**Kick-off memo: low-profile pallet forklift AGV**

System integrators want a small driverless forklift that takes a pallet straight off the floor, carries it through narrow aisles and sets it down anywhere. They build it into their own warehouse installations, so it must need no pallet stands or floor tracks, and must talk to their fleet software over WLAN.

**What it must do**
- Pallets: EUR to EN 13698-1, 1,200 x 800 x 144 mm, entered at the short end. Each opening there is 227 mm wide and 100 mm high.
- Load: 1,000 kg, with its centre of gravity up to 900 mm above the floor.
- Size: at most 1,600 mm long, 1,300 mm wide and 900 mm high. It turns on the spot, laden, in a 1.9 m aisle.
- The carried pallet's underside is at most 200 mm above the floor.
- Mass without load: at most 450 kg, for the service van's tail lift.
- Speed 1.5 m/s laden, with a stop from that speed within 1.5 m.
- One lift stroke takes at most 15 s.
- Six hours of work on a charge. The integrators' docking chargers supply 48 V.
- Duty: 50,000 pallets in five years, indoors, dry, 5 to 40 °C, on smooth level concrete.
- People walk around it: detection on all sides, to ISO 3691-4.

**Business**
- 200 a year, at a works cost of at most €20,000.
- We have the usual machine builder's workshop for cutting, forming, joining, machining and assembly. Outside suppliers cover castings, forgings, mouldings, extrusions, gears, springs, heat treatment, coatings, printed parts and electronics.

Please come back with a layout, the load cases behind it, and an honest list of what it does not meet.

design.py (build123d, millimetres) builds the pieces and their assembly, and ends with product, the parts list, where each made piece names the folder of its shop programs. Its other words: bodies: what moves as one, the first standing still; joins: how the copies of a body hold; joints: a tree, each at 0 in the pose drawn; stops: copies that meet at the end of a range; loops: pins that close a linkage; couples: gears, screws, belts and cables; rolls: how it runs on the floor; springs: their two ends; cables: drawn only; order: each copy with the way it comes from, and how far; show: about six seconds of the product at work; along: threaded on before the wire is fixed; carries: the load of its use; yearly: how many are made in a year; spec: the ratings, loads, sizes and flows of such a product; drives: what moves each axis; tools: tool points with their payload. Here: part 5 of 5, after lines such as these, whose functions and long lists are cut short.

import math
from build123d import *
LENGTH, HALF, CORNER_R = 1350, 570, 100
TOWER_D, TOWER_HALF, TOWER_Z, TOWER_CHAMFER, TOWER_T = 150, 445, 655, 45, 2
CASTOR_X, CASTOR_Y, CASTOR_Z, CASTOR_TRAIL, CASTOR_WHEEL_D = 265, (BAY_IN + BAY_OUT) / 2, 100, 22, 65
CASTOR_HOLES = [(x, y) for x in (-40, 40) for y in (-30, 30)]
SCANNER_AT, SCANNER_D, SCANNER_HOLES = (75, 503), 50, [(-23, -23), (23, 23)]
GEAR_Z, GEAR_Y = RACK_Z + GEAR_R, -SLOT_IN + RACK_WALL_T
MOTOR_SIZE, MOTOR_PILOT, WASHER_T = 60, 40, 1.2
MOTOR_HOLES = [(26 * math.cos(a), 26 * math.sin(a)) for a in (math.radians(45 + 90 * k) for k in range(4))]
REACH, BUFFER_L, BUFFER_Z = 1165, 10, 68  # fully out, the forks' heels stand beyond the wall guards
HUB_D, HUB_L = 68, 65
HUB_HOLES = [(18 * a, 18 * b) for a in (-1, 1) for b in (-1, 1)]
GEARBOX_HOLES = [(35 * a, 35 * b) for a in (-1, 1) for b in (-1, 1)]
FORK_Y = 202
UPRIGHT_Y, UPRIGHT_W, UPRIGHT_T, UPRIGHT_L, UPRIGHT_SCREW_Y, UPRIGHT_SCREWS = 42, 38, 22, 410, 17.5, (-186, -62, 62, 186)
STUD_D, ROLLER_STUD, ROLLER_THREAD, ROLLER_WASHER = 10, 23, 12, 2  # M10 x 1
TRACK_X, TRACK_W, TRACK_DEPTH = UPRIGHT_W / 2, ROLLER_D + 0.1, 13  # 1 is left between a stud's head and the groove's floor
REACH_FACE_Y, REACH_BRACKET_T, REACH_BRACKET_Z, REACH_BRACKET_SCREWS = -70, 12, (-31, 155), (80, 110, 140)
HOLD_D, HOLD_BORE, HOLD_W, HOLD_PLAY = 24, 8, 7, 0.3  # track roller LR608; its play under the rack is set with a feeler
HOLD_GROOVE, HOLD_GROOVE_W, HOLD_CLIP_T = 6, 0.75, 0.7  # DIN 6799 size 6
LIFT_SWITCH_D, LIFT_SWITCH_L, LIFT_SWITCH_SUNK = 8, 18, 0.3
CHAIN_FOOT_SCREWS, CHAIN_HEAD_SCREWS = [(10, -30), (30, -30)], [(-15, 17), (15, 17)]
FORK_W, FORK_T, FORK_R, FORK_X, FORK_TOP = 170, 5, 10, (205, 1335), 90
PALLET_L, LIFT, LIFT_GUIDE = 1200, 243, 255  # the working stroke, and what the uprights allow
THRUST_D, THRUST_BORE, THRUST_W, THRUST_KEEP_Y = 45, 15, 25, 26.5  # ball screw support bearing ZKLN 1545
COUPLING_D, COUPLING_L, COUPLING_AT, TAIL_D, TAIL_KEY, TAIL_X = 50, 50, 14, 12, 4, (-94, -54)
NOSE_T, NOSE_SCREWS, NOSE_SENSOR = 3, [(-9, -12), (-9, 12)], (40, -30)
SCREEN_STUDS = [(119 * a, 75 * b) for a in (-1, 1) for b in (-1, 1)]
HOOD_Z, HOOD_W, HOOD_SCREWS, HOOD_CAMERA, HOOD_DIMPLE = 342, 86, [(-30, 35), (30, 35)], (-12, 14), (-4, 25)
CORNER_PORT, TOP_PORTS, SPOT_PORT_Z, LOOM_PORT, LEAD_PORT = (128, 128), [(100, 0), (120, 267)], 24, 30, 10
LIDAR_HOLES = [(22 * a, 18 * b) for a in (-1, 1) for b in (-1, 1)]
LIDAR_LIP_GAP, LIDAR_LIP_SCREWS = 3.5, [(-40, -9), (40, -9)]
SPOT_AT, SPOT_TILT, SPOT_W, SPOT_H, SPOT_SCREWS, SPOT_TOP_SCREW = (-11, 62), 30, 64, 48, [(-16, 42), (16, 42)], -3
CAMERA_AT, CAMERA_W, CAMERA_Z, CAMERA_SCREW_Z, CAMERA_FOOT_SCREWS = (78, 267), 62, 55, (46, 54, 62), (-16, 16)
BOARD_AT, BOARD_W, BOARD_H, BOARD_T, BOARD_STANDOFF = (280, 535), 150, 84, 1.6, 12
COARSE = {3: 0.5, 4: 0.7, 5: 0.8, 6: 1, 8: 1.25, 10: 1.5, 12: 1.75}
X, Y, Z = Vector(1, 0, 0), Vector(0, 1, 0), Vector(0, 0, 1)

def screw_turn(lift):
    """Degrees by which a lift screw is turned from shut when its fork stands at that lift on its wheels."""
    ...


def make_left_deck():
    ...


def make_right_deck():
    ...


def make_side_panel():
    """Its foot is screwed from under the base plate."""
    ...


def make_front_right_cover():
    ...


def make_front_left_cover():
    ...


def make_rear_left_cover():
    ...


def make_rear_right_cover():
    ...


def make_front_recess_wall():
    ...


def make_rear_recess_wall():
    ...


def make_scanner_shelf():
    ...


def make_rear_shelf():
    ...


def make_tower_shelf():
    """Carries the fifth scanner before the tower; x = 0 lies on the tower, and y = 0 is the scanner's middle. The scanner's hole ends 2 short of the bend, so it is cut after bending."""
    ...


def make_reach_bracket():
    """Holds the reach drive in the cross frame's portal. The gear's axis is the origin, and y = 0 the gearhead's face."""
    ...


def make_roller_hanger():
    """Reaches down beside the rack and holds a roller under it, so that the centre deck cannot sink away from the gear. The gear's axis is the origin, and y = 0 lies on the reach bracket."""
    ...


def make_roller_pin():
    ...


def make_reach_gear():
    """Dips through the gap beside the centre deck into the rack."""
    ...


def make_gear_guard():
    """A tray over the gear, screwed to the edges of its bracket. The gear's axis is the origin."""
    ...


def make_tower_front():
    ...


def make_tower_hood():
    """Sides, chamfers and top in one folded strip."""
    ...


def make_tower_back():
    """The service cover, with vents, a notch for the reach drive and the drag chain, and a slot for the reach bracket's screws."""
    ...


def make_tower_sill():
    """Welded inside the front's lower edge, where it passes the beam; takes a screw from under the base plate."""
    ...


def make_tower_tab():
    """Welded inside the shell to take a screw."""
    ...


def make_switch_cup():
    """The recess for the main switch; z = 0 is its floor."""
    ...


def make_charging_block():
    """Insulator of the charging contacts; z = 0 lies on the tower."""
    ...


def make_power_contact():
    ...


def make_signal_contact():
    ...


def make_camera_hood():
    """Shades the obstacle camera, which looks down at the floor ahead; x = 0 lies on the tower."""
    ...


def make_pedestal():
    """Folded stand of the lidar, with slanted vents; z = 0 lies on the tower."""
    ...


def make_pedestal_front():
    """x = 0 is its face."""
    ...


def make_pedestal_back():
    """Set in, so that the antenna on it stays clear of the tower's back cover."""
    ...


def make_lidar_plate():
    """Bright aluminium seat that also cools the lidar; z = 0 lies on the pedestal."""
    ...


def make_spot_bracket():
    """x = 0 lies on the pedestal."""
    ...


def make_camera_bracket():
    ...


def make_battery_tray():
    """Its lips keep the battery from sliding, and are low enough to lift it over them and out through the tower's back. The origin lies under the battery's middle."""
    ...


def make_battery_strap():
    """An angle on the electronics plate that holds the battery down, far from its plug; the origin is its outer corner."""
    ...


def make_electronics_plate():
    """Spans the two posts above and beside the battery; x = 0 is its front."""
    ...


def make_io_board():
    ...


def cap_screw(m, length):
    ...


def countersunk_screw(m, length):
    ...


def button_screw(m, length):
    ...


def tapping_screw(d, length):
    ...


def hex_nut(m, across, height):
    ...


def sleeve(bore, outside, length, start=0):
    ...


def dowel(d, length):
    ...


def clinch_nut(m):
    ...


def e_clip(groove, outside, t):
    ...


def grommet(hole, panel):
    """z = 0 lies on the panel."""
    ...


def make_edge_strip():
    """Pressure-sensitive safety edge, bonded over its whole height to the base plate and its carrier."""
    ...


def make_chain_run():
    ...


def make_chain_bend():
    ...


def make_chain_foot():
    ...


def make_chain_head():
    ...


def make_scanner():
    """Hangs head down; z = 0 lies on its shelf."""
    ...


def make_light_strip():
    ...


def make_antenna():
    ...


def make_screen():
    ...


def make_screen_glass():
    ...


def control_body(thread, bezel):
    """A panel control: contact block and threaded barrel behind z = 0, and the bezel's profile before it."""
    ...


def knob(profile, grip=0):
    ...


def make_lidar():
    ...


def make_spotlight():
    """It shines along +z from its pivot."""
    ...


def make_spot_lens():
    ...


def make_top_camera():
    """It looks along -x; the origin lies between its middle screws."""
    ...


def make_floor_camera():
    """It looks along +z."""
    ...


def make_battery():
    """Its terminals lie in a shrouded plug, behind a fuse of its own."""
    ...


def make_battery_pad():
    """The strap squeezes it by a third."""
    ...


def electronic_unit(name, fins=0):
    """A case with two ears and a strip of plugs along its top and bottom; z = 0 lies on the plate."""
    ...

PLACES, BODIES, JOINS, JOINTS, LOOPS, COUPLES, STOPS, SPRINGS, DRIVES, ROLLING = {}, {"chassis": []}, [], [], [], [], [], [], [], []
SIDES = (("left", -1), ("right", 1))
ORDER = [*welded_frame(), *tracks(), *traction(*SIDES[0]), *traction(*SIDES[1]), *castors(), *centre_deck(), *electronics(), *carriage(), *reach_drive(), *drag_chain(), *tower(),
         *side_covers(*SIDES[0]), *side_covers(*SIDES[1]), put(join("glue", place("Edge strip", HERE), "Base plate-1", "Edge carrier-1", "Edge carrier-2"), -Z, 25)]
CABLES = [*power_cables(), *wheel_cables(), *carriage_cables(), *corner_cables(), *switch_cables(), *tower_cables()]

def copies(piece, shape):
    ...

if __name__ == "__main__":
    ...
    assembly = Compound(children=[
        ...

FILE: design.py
        *copies("Reach gear", make_reach_gear()),  # Reach gear
        *copies("Reach bracket", make_reach_bracket()),  # Reach bracket
        *copies("Cap screw M5x20 with thread lock", cap_screw(5, 20)),  # Cap screw M5x20 with thread lock
        *copies("Shaft washer", sleeve(5.3, 20, WASHER_T)),  # Shaft washer
        *copies("Cap screw M5x12 with thread lock", cap_screw(5, 12)),  # Cap screw M5x12 with thread lock
        *copies("Roller hanger", make_roller_hanger()),  # Roller hanger
        *copies("Roller pin", make_roller_pin()),  # Roller pin
        *copies("Hold-down inner ring", sleeve(HOLD_BORE, 14, HOLD_W)),  # Hold-down inner ring
        *copies("Hold-down roller", sleeve(14.1, HOLD_D, HOLD_W)),  # Hold-down roller
        *copies("Small E-clip", e_clip(HOLD_GROOVE, 12, HOLD_CLIP_T)),  # Small E-clip
        *copies("Cap screw M6x18 with thread lock", cap_screw(6, 18)),  # Cap screw M6x18 with thread lock
        *copies("Chain foot", make_chain_foot()),  # Chain foot
        *copies("Chain head", make_chain_head()),  # Chain head
        *copies("Chain run", make_chain_run()),  # Chain run
        *copies("Chain bend", make_chain_bend()),  # Chain bend
        *copies("Cap screw M3x6 with nylon locking patch", cap_screw(3, 6)),  # Cap screw M3x6 with nylon locking patch
        *copies("Gear guard", make_gear_guard()),  # Gear guard
        *copies("Cap screw M3x16 with nylon locking patch", cap_screw(3, 16)),  # Cap screw M3x16 with nylon locking patch
        *copies("Electronics plate", make_electronics_plate()),  # Electronics plate
        *copies("Standoff", sleeve(3, 4.2, BOARD_STANDOFF)),  # Standoff
        *copies("IO board", make_io_board()),  # IO board
        *copies("Button screw M3x6 with nylon locking patch", button_screw(3, 6)),  # Button screw M3x6 with nylon locking patch
        *copies("Servo driver", electronic_unit("Servo driver", 5)),  # Servo driver
        *copies("Sounder", electronic_unit("Sounder", 5)),  # Sounder
        *copies("Computer", electronic_unit("Computer", 14)),  # Computer
        *copies("Safety controller", electronic_unit("Safety controller")),  # Safety controller
        *copies("Converter", electronic_unit("Converter", 9)),  # Converter
        *copies("Contactor", electronic_unit("Contactor")),  # Contactor
        *copies("Fuse holder", electronic_unit("Fuse holder")),  # Fuse holder
        *copies("Power terminal", electronic_unit("Power terminal")),  # Power terminal
        *copies("Battery tray", make_battery_tray()),  # Battery tray
        *copies("Battery strap", make_battery_strap()),  # Battery strap
        *copies("Battery pad", make_battery_pad()),  # Battery pad
        *copies("Countersunk screw M4x8 with nylon locking patch", countersunk_screw(4, 8)),  # Countersunk screw M4x8 with nylon locking patch
        *copies("Battery", make_battery()),  # Battery
        *copies("Tower front", make_tower_front()),  # Tower front
        *copies("Tower hood", make_tower_hood()),  # Tower hood
        *copies("Tower sill", make_tower_sill()),  # Tower sill
        *copies("Tower tab", make_tower_tab()),  # Tower tab
        *copies("Switch cup", make_switch_cup()),  # Switch cup
        *copies("Grommet 30 x 2", grommet(LOOM_PORT, TOWER_T)),  # Grommet 30 x 2
        *copies("Grommet 10 x 2", grommet(LEAD_PORT, TOWER_T)),  # Grommet 10 x 2
        *copies("Touch screen", make_screen()),  # Touch screen
        *copies("Screen glass", make_screen_glass()),  # Screen glass
        *copies("Nut M4", hex_nut(4, 7, 3.2)),  # Nut M4
        *copies("Selector", control_body(22, [(20, 0), (20, 7, 1.5), (17, 10), (0, 10)])),  # Selector
        *copies("Selector cap", knob([(0, 10), (16.5, 10), (16, 22, 2), (0, 22)], 3)),  # Selector cap
        *copies("Panel nut M22", hex_nut(22, 27, 5)),  # Panel nut M22
        *copies("Power button", control_body(19, [(15, 0), (15, 4, 1), (12, 7), (9.5, 7), (9.5, 3), (0, 3)])),  # Power button
        *copies("Power button cap", knob([(0, 3), (9.4, 3), (9.4, 6, 1), (0, 6)])),  # Power button cap
        *copies("Panel nut M19", hex_nut(19, 23, 4)),  # Panel nut M19
        *copies("Button", control_body(22, [(19, 0), (19, 7, 1), (16.5, 9), (16, 19, 1), (14, 19), (14, 14), (0, 14)])),  # Button
        *copies("Button cap", knob([(0, 14), (13.9, 14), (13.9, 21, 1.5), (0, 21)])),  # Button cap
        *copies("Reset button", control_body(19, [(16, 0), (16, 4, 1), (13, 7), (9.5, 7), (9.5, 3), (0, 3)])),  # Reset button
        *copies("Reset button cap", knob([(0, 3), (9.4, 3), (9.4, 6, 1), (0, 6)])),  # Reset button cap
        *copies("Stop button", control_body(22, [(22, 0), (22, 2), (17, 3), (16, 12), (0, 12)])),  # Stop button
        *copies("Stop button cap", knob([(0, 12), (13, 12), (13, 20), (20, 22, 1), (20, 33, 4), (12, 35), (11.5, 34.2), (0, 34.2)])),  # Stop button cap
        *copies("Charging socket", control_body(22, [(15, 0), (15, 3), (11, 3), (11, 12), (13, 12), (13, 18, 2), (0, 18)])),  # Charging socket
        *copies("Charging block", make_charging_block()),  # Charging block
        *copies("Power contact", make_power_contact()),  # Power contact
        *copies("Bright countersunk screw M4x25 with nylon locking patch", countersunk_screw(4, 25)),  # Bright countersunk screw M4x25 with nylon locking patch
        *copies("Signal contact", make_signal_contact()),  # Signal contact
        *copies("Contact stud", dowel(3, 25)),  # Contact stud
        *copies("Nut M3", hex_nut(3, 5.5, 2.4)),  # Nut M3
        *copies("Camera hood", make_camera_hood()),  # Camera hood
        *copies("Floor camera", make_floor_camera()),  # Floor camera
        *copies("Button screw M3x8 with nylon locking patch", button_screw(3, 8)),  # Button screw M3x8 with nylon locking patch
        *copies("Tapping screw", tapping_screw(2.9, 9.5)),  # Tapping screw
        *copies("Pedestal", make_pedestal()),  # Pedestal
        *copies("Pedestal front", make_pedestal_front()),  # Pedestal front
        *copies("Pedestal back", make_pedestal_back()),  # Pedestal back
        *copies("Antenna", make_antenna()),  # Antenna
        *copies("Spacer", sleeve(4.3, 8, LIDAR_LIP_GAP)),  # Spacer
        *copies("Clinch nut M3", clinch_nut(3)),  # Clinch nut M3
        *copies("Lidar plate", make_lidar_plate()),  # Lidar plate
        *copies("Lidar", make_lidar()),  # Lidar
        *copies("Cap screw M3x8 with nylon locking patch", cap_screw(3, 8)),  # Cap screw M3x8 with nylon locking patch
        *copies("Button screw M4x8 with nylon locking patch", button_screw(4, 8)),  # Button screw M4x8 with nylon locking patch
        *copies("Spot bracket", make_spot_bracket()),  # Spot bracket
        *copies("Spotlight", make_spotlight()),  # Spotlight
        *copies("Spotlight lens", make_spot_lens()),  # Spotlight lens
        *copies("Cap screw M5x8 with thread lock", cap_screw(5, 8)),  # Cap screw M5x8 with thread lock
        *copies("Bright screw M4x6 with nylon locking patch", button_screw(4, 6)),  # Bright screw M4x6 with nylon locking patch
        *copies("Camera bracket", make_camera_bracket()),  # Camera bracket
        *copies("Top camera", make_top_camera()),  # Top camera
        *copies("Camera knob", knob([(0, 0), (6.5, 0), (6.5, 5, 1), (0, 5)])),  # Camera knob
        *copies("Bright screw M3x6 with nylon locking patch", button_screw(3, 6)),  # Bright screw M3x6 with nylon locking patch
        *copies("Tower back", make_tower_back()),  # Tower back
        *copies("Side panel", make_side_panel()),  # Side panel
        *copies("Scanner shelf", make_scanner_shelf()),  # Scanner shelf
        *copies("Rear shelf", make_rear_shelf()),  # Rear shelf
        *copies("Tower shelf", make_tower_shelf()),  # Tower shelf
        *copies("Front recess wall", make_front_recess_wall()),  # Front recess wall
        *copies("Front left cover", make_front_left_cover()),  # Front left cover
        *copies("Light strip", make_light_strip()),  # Light strip
        *copies("Safety scanner", make_scanner()),  # Safety scanner
        *copies("Rear recess wall", make_rear_recess_wall()),  # Rear recess wall
        *copies("Rear left cover", make_rear_left_cover()),  # Rear left cover
        *copies("Left deck", make_left_deck()),  # Left deck
        *copies("Front right cover", make_front_right_cover()),  # Front right cover
        *copies("Rear right cover", make_rear_right_cover()),  # Rear right cover
        *copies("Right deck", make_right_deck()),  # Right deck
        *copies("Edge strip", make_edge_strip()),  # Edge strip
    ])


# ================================================================ The product
BLUE, DECK, DARK, BLACK, ZINC = "#1f5fd0 paint", "#646462 paint", "#3c3c3a paint", "#262626 paint", "zinc steel"
S235, S355, DC01, ALLOY = "mild steel S235", "structural steel S355", "steel DC01", "alloy steel 42CrMo4"
MADE = {
    (S235, DARK): ["Base plate", "Edge carrier", "Front beam", "Torsion box", "Beam stub", "Left slot wall", "Right slot wall", "Rack wall", "Centre wall", "Side beam", "Front bulkhead", "Bulkhead", "Centre rib", "Castor bridge", "Corner bridge", "Deck lug", "Tower post", "Battery bearer",
                   "Pin boss", "Rocker channel", "Rocker tube", "Spring seat", "Castor seat", "Cross frame", "Frame rib", "Left cheek", "Right cheek", "Stop dog", "Reach bracket", "Battery tray"],
    (S355, DARK): ["Rocker"],
    (S235, DECK): ["Left deck", "Right deck", "Centre deck", "Hatch", "Chain trough", "Lifting bracket"],
    (S235, ZINC): ["Stringer", "Switch bracket", "Stop block", "Fork nose", "Roller hanger"],
    (S235, BLUE): ["Scanner shelf", "Rear shelf", "Tower shelf", "Tower sill", "Tower tab"],
    (S355, DECK): ["Fork channel", "Root plate", "Motor plate"],
    (S355, ZINC): ["Scissor arm"],
    (DC01, BLUE): ["Tower front", "Tower hood", "Tower back", "Switch cup", "Side panel", "End cover", "Front left cover", "Front right cover", "Rear left cover", "Rear right cover", "Front recess wall", "Rear recess wall"],
    (DC01, DARK): ["Pedestal", "Pedestal front", "Pedestal back"],
    (DC01, BLACK): ["Spot bracket", "Camera bracket", "Gear guard"],
    (DC01, ZINC): ["Battery strap"],
    ("steel C45", ZINC): ["Spring post"],
    ("steel C45", "blackened steel"): ["Rack", "Reach gear", "Pivot block", "Stop sleeve", "Nut roller"],
    ("hardened shaft steel", "steel"): ["Rail"],
    ("hardened shaft steel", "blackened steel"): ["Rocker pin"],
    (ALLOY, "blackened steel"): ["Trunnion", "Upright", "Roller pin"],
    ("case-hardening steel 16MnCr5", "blackened steel"): ["Pivot pin", "Centre pin", "Inner axle", "Outer axle"],
    ("stainless steel 304", "steel"): ["Pad shim"],
    ("spring steel", "blackened steel"): ["Wheel spring"],
    ("aluminium 5052-H32", "aluminium"): ["Lidar plate", "Electronics plate"],
    ("copper", "copper"): ["Power contact", "Signal contact"],
    ("acetal (POM)", "#1c1c1c plastic"): ["Guide pad", "Wall guard", "Wall button"],
    ("phenolic laminate", "#1c1c1c plastic"): ["Charging block"],
    ("PA12", "#242424 plastic"): ["Camera hood"],
    ("FR4", "green plastic"): ["IO board"],
}
PIECES = {name: {"folder": name.lower().replace(" ", "_"), "material": material, "finish": finish} for (material, finish), names in MADE.items() for name in names}


def threads(male, d, points, way, length, pitch=None):
    return [{"male": male, "d": d, "pitch": pitch or COARSE[d], "from": list(Vector(p)), "to": list(Vector(p) + way * length)} for p in points]


def bought(name, finish, material, grams, tapped=None):
    return {"bought": name, "finish": finish, "material": material, "grams": grams, **({"threads": tapped} if tapped else {})}


for name in PLACES:
    kind, _, size = name.split(" with ")[0].partition(" screw M")
    if size and kind != "Flanged":
        standard = {"cap": "ISO4762", "button": "ISO7380", "countersunk": "ISO10642", "bright": "ISO7380"}[kind.lower().split()[-1]]
        PIECES[name] = {"bought": f"{standard} M{size}", **({"finish": ZINC} if kind.startswith("Bright") else {})}

ORIGIN, PLASTIC, METAL = [(0, 0, 0)], "#1c1c1c plastic", "aluminium"
DRIVE = "AGV wheel drive: brushless servo 48 V 750 W with safety sin/cos encoder and 3.2 N m brake, bevel and planetary hub gearbox 15.6:1"
LIFTER = "servo gearmotor 48 V 400 W with driver (CAN, safe stop 1, safe torque off) and absolute encoder, planetary gearbox 20:1, brake 26 N m at the output"
REACHER = "servo gearmotor 48 V 200 W with driver (CAN, safe stop 1, safe torque off) and absolute encoder, planetary gearbox 50:1, brake 32 N m at the output with hand release"
CASTOR, THRUST, CHAIN = "twin-wheel swivel castor 65 mm, polyurethane, 500 kg", "axial angular contact bearing ZKLN 1545", "enclosed drag chain 12 x 46, R48, with end brackets"
SCREEN, SPOT = "touch screen 10.1 inch 24 V 8 W", "red LED warning spotlight 24 V 6 W"
HOLD = "track roller bearing LR608-2RSR, 8 x 24 x 7"
PIECES |= {
    "E-clip": {"bought": "DIN6799 12"},
    "Small E-clip": {"bought": "DIN6799 6"},
    "Washer M10": {"bought": "ISO7089 M10"},
    "Washer M16": {"bought": "ISO7089 M16"},
    "Nut M10": {"bought": "ISO4035 M10x1"},
    "Clinch nut M3": {"bought": "CLINCH M3"},
    "Clinch nut M4": {"bought": "CLINCH M4"},
    "Clinch nut M5": {"bought": "CLINCH M5"},
    "Standoff": {"bought": "STANDOFF M3x12"},
    "Contact stud": {"bought": "STUD M3x25", "finish": "copper"},
    "Nut M3": {"bought": "ISO4032 M3"},
    "Nut M4": {"bought": "ISO4032 M4"},
    "Tapping screw": {"bought": "TAPPING 2.9x9.5"},
    "Flanged screw M6x20 with thread lock": bought("flanged button screw ISO 7380-2, M6 x 20, 10.9", ZINC, "steel", 6, threads(True, 6, ORIGIN, -Z, 20)),
    "Hold-down inner ring": bought(HOLD, "steel", "steel", 5),
    "Hold-down roller": bought(HOLD, "steel", "steel", 12),
    "Bearing washer": bought("large washer 5.3 x 15 x 1.2", ZINC, "steel", 2),
    "Battery pad": bought("self-adhesive foam tape 40 x 3", "black rubber", "foam", 5),
    "Shaft washer": bought("large washer 5.3 x 20 x 1.2", ZINC, "steel", 3),
    "Spacer": bought("spacer 4.3 x 8 x 3.5", "blackened steel", "steel", 1),
    "Cable duct": bought("self-adhesive mini trunking 8 x 10, by the metre", "#8a8d90 plastic", "PVC", 45),
    "Wheel cable clip": bought("screw-mount cable tie stand-off 12, with tie", PLASTIC, "PA6", 3),
    "Loop clip": bought("screw-mount cable tie stand-off 18, with tie", PLASTIC, "PA6", 4),
    **{name: bought(f"rubber {name.lower()}", "black rubber", "rubber", 2) for name in PLACES if name.startswith("Grommet")},
    "Bush 16": bought("PTFE-lined wrapped bush 16 x 18 x 10", "bronze", "bronze", 4),
    "Bush 20": bought("PTFE-lined wrapped bush 20 x 23 x 10", "bronze", "bronze", 7),
    **{name: bought(f"cam follower {sold_as}", "steel", "steel", grams, threads(True, STUD_D, [(0, 0, ROLLER_THREAD - ROLLER_STUD)], -Z, ROLLER_THREAD, 1))
       for name, sold_as, grams in (("Guide roller", "KRV26 PP, sealed full-complement needle roller", 61), ("Root roller", "KRV22 PP, sealed full-complement needle roller", 47),
                                    ("Levelling roller", "KRVE26 PP, sealed full-complement needle roller with eccentric collar", 64))},
    "Buffer": bought("rubber bump stop 16 x 10, stud M5", "black rubber", "rubber", 5, threads(True, 5, ORIGIN, -Z, 6)),
    "Edge strip": bought("pressure-sensitive safety edge 24 V, rubber profile 8 x 20, made to length", "#2b2b2a rubber", "rubber", 900),
    "Drive unit": bought(DRIVE, "#27406b paint", METAL, 6200, threads(False, 8, [(x, 0, z) for x, z in GEARBOX_HOLES], -Y, 16)),
    "Drive hub": bought(DRIVE, "steel", "steel", 1200, threads(False, 6, [(x, HUB_L, z) for x, z in HUB_HOLES], -Y, 14)),
    "Drive wheel": bought("drive wheel 150 x 50, polyurethane tyre on steel", "#c9891c plastic", "polyurethane", 2400),
    "Castor plate": bought(CASTOR, ZINC, "steel", 800, threads(False, 8, [(x, y, CASTOR_Z) for x, y in CASTOR_HOLES], -Z, 10)),
    "Castor fork": bought(CASTOR, ZINC, "steel", 700),
    "Castor wheels": bought(CASTOR, "#c9891c plastic", "polyurethane", 700),
    "Fork wheel": bought("load wheel 50 x 20, polyurethane on steel, needle bearing 16", "#c9891c plastic", "polyurethane", 140),
    "Lift gearmotor": bought(LIFTER, BLACK, METAL, 2850, threads(False, 5, [(x, y, 0) for x, y in MOTOR_HOLES], -Z, 10)),
    "Lift output": bought(LIFTER, "steel", "steel", 80),
    "Reach gearmotor": bought(REACHER, BLACK, METAL, 2450, threads(False, 5, [(x, y, 0) for x, y in MOTOR_HOLES], -Z, 10)),
    "Reach output": bought(REACHER, "steel", "steel", 80, threads(False, 5, [(0, 0, REACH_FACE_Y - GEAR_Y - 0.2)], -Z, 14)),
    "Coupling": bought("steel Oldham coupling 50 x 50, keyed clamp hubs 14 and 12, 80 N m", "blackened steel", "steel", 560),
    "Clamp coupling": bought("rigid clamp coupling 34 x 50, bores 14 and 14, 90 N m", "blackened steel", "steel", 270),
    "Right-hand ball screw": bought("ball screw 20 x 5, right hand, with wipers", "steel", "steel", 1020, threads(True, THRUST_BORE, [(0, 0, TAIL_X[1])], Z, 10, 1)),
    "Right-hand ball nut": bought("ball screw 20 x 5, right hand, with wipers", "steel", "steel", 350),
    "Left-hand ball screw": bought("ball screw 20 x 5, left hand, with wipers", "steel", "steel", 990, threads(True, THRUST_BORE, [(0, 0, TAIL_X[1])], Z, 10, 1)),
    "Left-hand ball nut": bought("ball screw 20 x 5, left hand, with wipers", "steel", "steel", 350),
    "Thrust bearing outer ring": bought(THRUST, "steel", "steel", 150),
    "Thrust bearing inner ring": bought(THRUST, "steel", "steel", 60),
    "Lock nut": bought("precision lock nut M15 x 1", "blackened steel", "steel", 20, threads(False, THRUST_BORE, ORIGIN, Z, 8, 1)),
    "Chain run": bought(CHAIN, "#555553 plastic", "PA6", 110),
    "Chain bend": bought(CHAIN, "#555553 plastic", "PA6", 45),
    "Chain foot": bought(CHAIN, "#555553 plastic", "PA6", 10),
    "Chain head": bought(CHAIN, "#555553 plastic", "PA6", 10, threads(False, 3, [(0, y, z) for y, z in CHAIN_HEAD_SCREWS], -X, 10)),
    "Safety scanner": bought("safety laser scanner 24 V 3 W", "#101010 plastic", "PC", 250, threads(False, 3, [(s * x, y, 0) for x, y in SCANNER_HOLES for s in (-1, 1)], Z, 8)),
    "Light strip": bought("silicone LED strip 24 V 2 W", "white plastic", "silicone", 25),
    "Proximity switch": bought("inductive proximity switch 24 V, flush, range 3, block 28 x 16 x 12", "#1c55b4 plastic", "PBT", 15),
    "Fork home sensor": bought("photoelectric sensor 24 V, flush block", "#dcdcda plastic", "PBT", 35),
    "Tip sensor": bought("photoelectric sensor 24 V, M8", "steel", "stainless steel", 12, threads(True, 8, ORIGIN, -Z, NOSE_T, 1)),
    "Pallet sensor": bought("photoelectric sensor 24 V with side beam, block 28 x 16 x 12", PLASTIC, "PBT", 15),
    "Lift switch": bought("inductive proximity switch 24 V, flush, range 3, M8 x 18", "steel", "stainless steel", 10, threads(True, LIFT_SWITCH_D, ORIGIN, -Z, UPRIGHT_T - TRACK_DEPTH - LIFT_SWITCH_SUNK, 1)),
    "Junction box": bought("junction box 48 V 30 A with fuses 15 A, 15 A and 7.5 A, bus and sensor sockets", "#8a8d90 plastic", "PA6", 380),
    "Antenna": bought("WLAN puck antenna 2.4 and 5 GHz, stud M19", PLASTIC, "ABS", 45, threads(True, 19, ORIGIN, -Z, 12, 1)),
    "Sounder": bought("warning sounder 5 V 3 W, 90 dB", PLASTIC, "ABS", 110),
    "Touch screen": bought(SCREEN, PLASTIC, "ABS", 900, threads(True, 4, [(u, v, 0) for u, v in SCREEN_STUDS], -Z, 9)),
    "Screen glass": bought(SCREEN, "#d9dcdc plastic", "glass", 70),
    "Lidar": bought("3D dome lidar 24 V 8 W", "#202020 plastic", METAL, 450, threads(False, 3, [(x, y, 0) for x, y in LIDAR_HOLES], Z, 8)),
    "Spotlight": bought(SPOT, BLACK, METAL, 220, [t for s in (-1, 1) for t in threads(False, 5, [(s * SPOT_W / 2, 0, 0)], -s * X, 9)] + threads(False, 4, [(0, -SPOT_H / 2, SPOT_TOP_SCREW)], Y, 8)),
    "Spotlight lens": bought(SPOT, "#b01212 plastic", "PC", 8),
    "Camera knob": bought("pallet camera 24 V 4 W", "white plastic", "ABS", 2),
    "Top camera": bought("pallet camera 24 V 4 W", BLACK, METAL, 420, [t for s in (-1, 1) for t in threads(False, 3, [(0, s * CAMERA_W / 2, z - CAMERA_Z) for z in CAMERA_SCREW_Z], -s * Y, 7)]),
    "Floor camera": bought("depth camera, USB 5 V 2 W", PLASTIC, METAL, 30, [t for s in (-1, 1) for t in threads(False, 3, [(s * (HOOD_W / 2 - 4), 0, 0)], -s * X, 7)]),
    "Battery": bought("LiFePO4 battery 48 V 40 Ah with BMS, protection, thermistor, 150 A fuse and shrouded plug", "#2a2d33 paint", "steel", 18000),
    "Servo driver": bought("servo driver 48 V 60 A peak, CAN, safe stop 1, safe torque off, encoder output, brake chopper", BLACK, METAL, 420),
    "Computer": bought("fanless industrial computer 24 V 25 W with WLAN", METAL, METAL, 1100),
    "Safety controller": bought("safety controller 24 V 4 W, two channels, with delayed outputs and a speed monitor for two sin/cos encoders", "#e2bd14 plastic", "PC", 350),
    "Converter": bought("DC-DC converter 48 V to 24 V, 240 W", METAL, METAL, 520),
    "Contactor": bought("DC contactor 48 V 150 A with precharge, coil 24 V", PLASTIC, "PBT", 380),
    "Fuse holder": bought("three-way fuse holder 80 V with fuses 100 A, 40 A and 10 A", "#a82020 plastic", "PBT", 140),
    "Power terminal": bought("two-pole distribution terminal block 125 A with three branch fuses 30 A", "#8a8d90 plastic", "PA6", 310),
    "Charging socket": bought("two-pole panel socket 22 mm 60 V 30 A, touch-proof, with cap", PLASTIC, "PA6", 45, threads(True, 22, ORIGIN, -Z, 14, 1.5)),
    "Panel nut M22": bought("panel nut M22 x 1.5", PLASTIC, "PA6", 3, threads(False, 22, ORIGIN, Z, 5, 1.5)),
    "Panel nut M19": bought("panel nut M19 x 1", "steel", "brass", 5, threads(False, 19, ORIGIN, Z, 4, 1)),
}
for name, sold_as, thread, bezel, cap in (("Button", "push button 22 mm 24 V", 22, "#e4e2dc plastic", "#d6cf1e plastic"), ("Selector", "selector switch 22 mm 24 V", 22, "#e4e2dc plastic", PLASTIC),
                                          ("Power button", "metal push button 19 mm 24 V", 19, "#e4e2dc plastic", "steel"), ("Reset button", "metal push button 19 mm 24 V, blue cap", 19, "#e4e2dc plastic", "#2f6fd0 plastic"),
                                          ("Stop button", "emergency stop button 40 mm 24 V, two channels", 22, "#e0d232 plastic", "#dc1616 plastic")):
    PIECES[name] = bought(sold_as, bezel, "PA6", 40, threads(True, thread, ORIGIN, -Z, 14, 1.5 if thread == 22 else 1))
    PIECES[name + " cap"] = bought(sold_as, cap, "PA6", 8)


def forks_at(lift):
    """Both forks at that lift, with their wheels on the floor."""
    return {f"{side} {part}": round(value, 1) for side, _ in SIDES for part, value in (("lift", lift + 0.8), ("screw", screw_turn(lift)))}


# The wheels are let down before the forks run out, and are drawn up only with the forks home.
STROKE = [{"move": forks_at(LIFT * (k / 12) ** 1.2), "seconds": 0.1, "steady": True} for k in range(13)]

product = {
    "name": "Low-profile pallet forklift AGV",
    "yearly": 200,
    "pieces": PIECES,
    "bodies": BODIES,
    "joins": JOINS,
    "joints": JOINTS,
    "loops": LOOPS,
    "couples": COUPLES,
    "stops": STOPS,
    "springs": SPRINGS,
    "drives": DRIVES,
    "tools": [{"on": f"Fork channel-{k + 1}", "at": [FORK_X[0] + PALLET_L / 2, s * FORK_Y, FORK_TOP], "payload_kg": 500} for k, (_, s) in enumerate(SIDES)],
    "carries": [{"on": ["Left deck-1", "Right deck-1", "Centre deck-1", "Hatch-1"], "newtons": 9810}],
    "rolls": {"along": [1, 0, 0], "wheels": ROLLING},
    "cables": CABLES,
    "order": ORDER,
    "show": [{"move": {"roll": 300}, "seconds": 0.8}, STROKE[0], {"move": {"reach": REACH}, "seconds": 1.2}, *STROKE[1:],
             {"move": {"reach": 0, "roll": 300 + REACH}, "seconds": 1.3}, *STROKE[-2::-1], {"move": dict.fromkeys(forks_at(0), 0), "seconds": 0.1}, {"move": {"roll": 0}, "seconds": 1.2}],
    "spec": {"size": [LENGTH, 2 * HALF, 800],  # the body, without the spotlight, the tower's scanner, the wall guards and the bumper strip
             "grams": 335000,
             "volts": 48, "watts": 300, "run_hours": 6},  # the mean draw over a shift
}
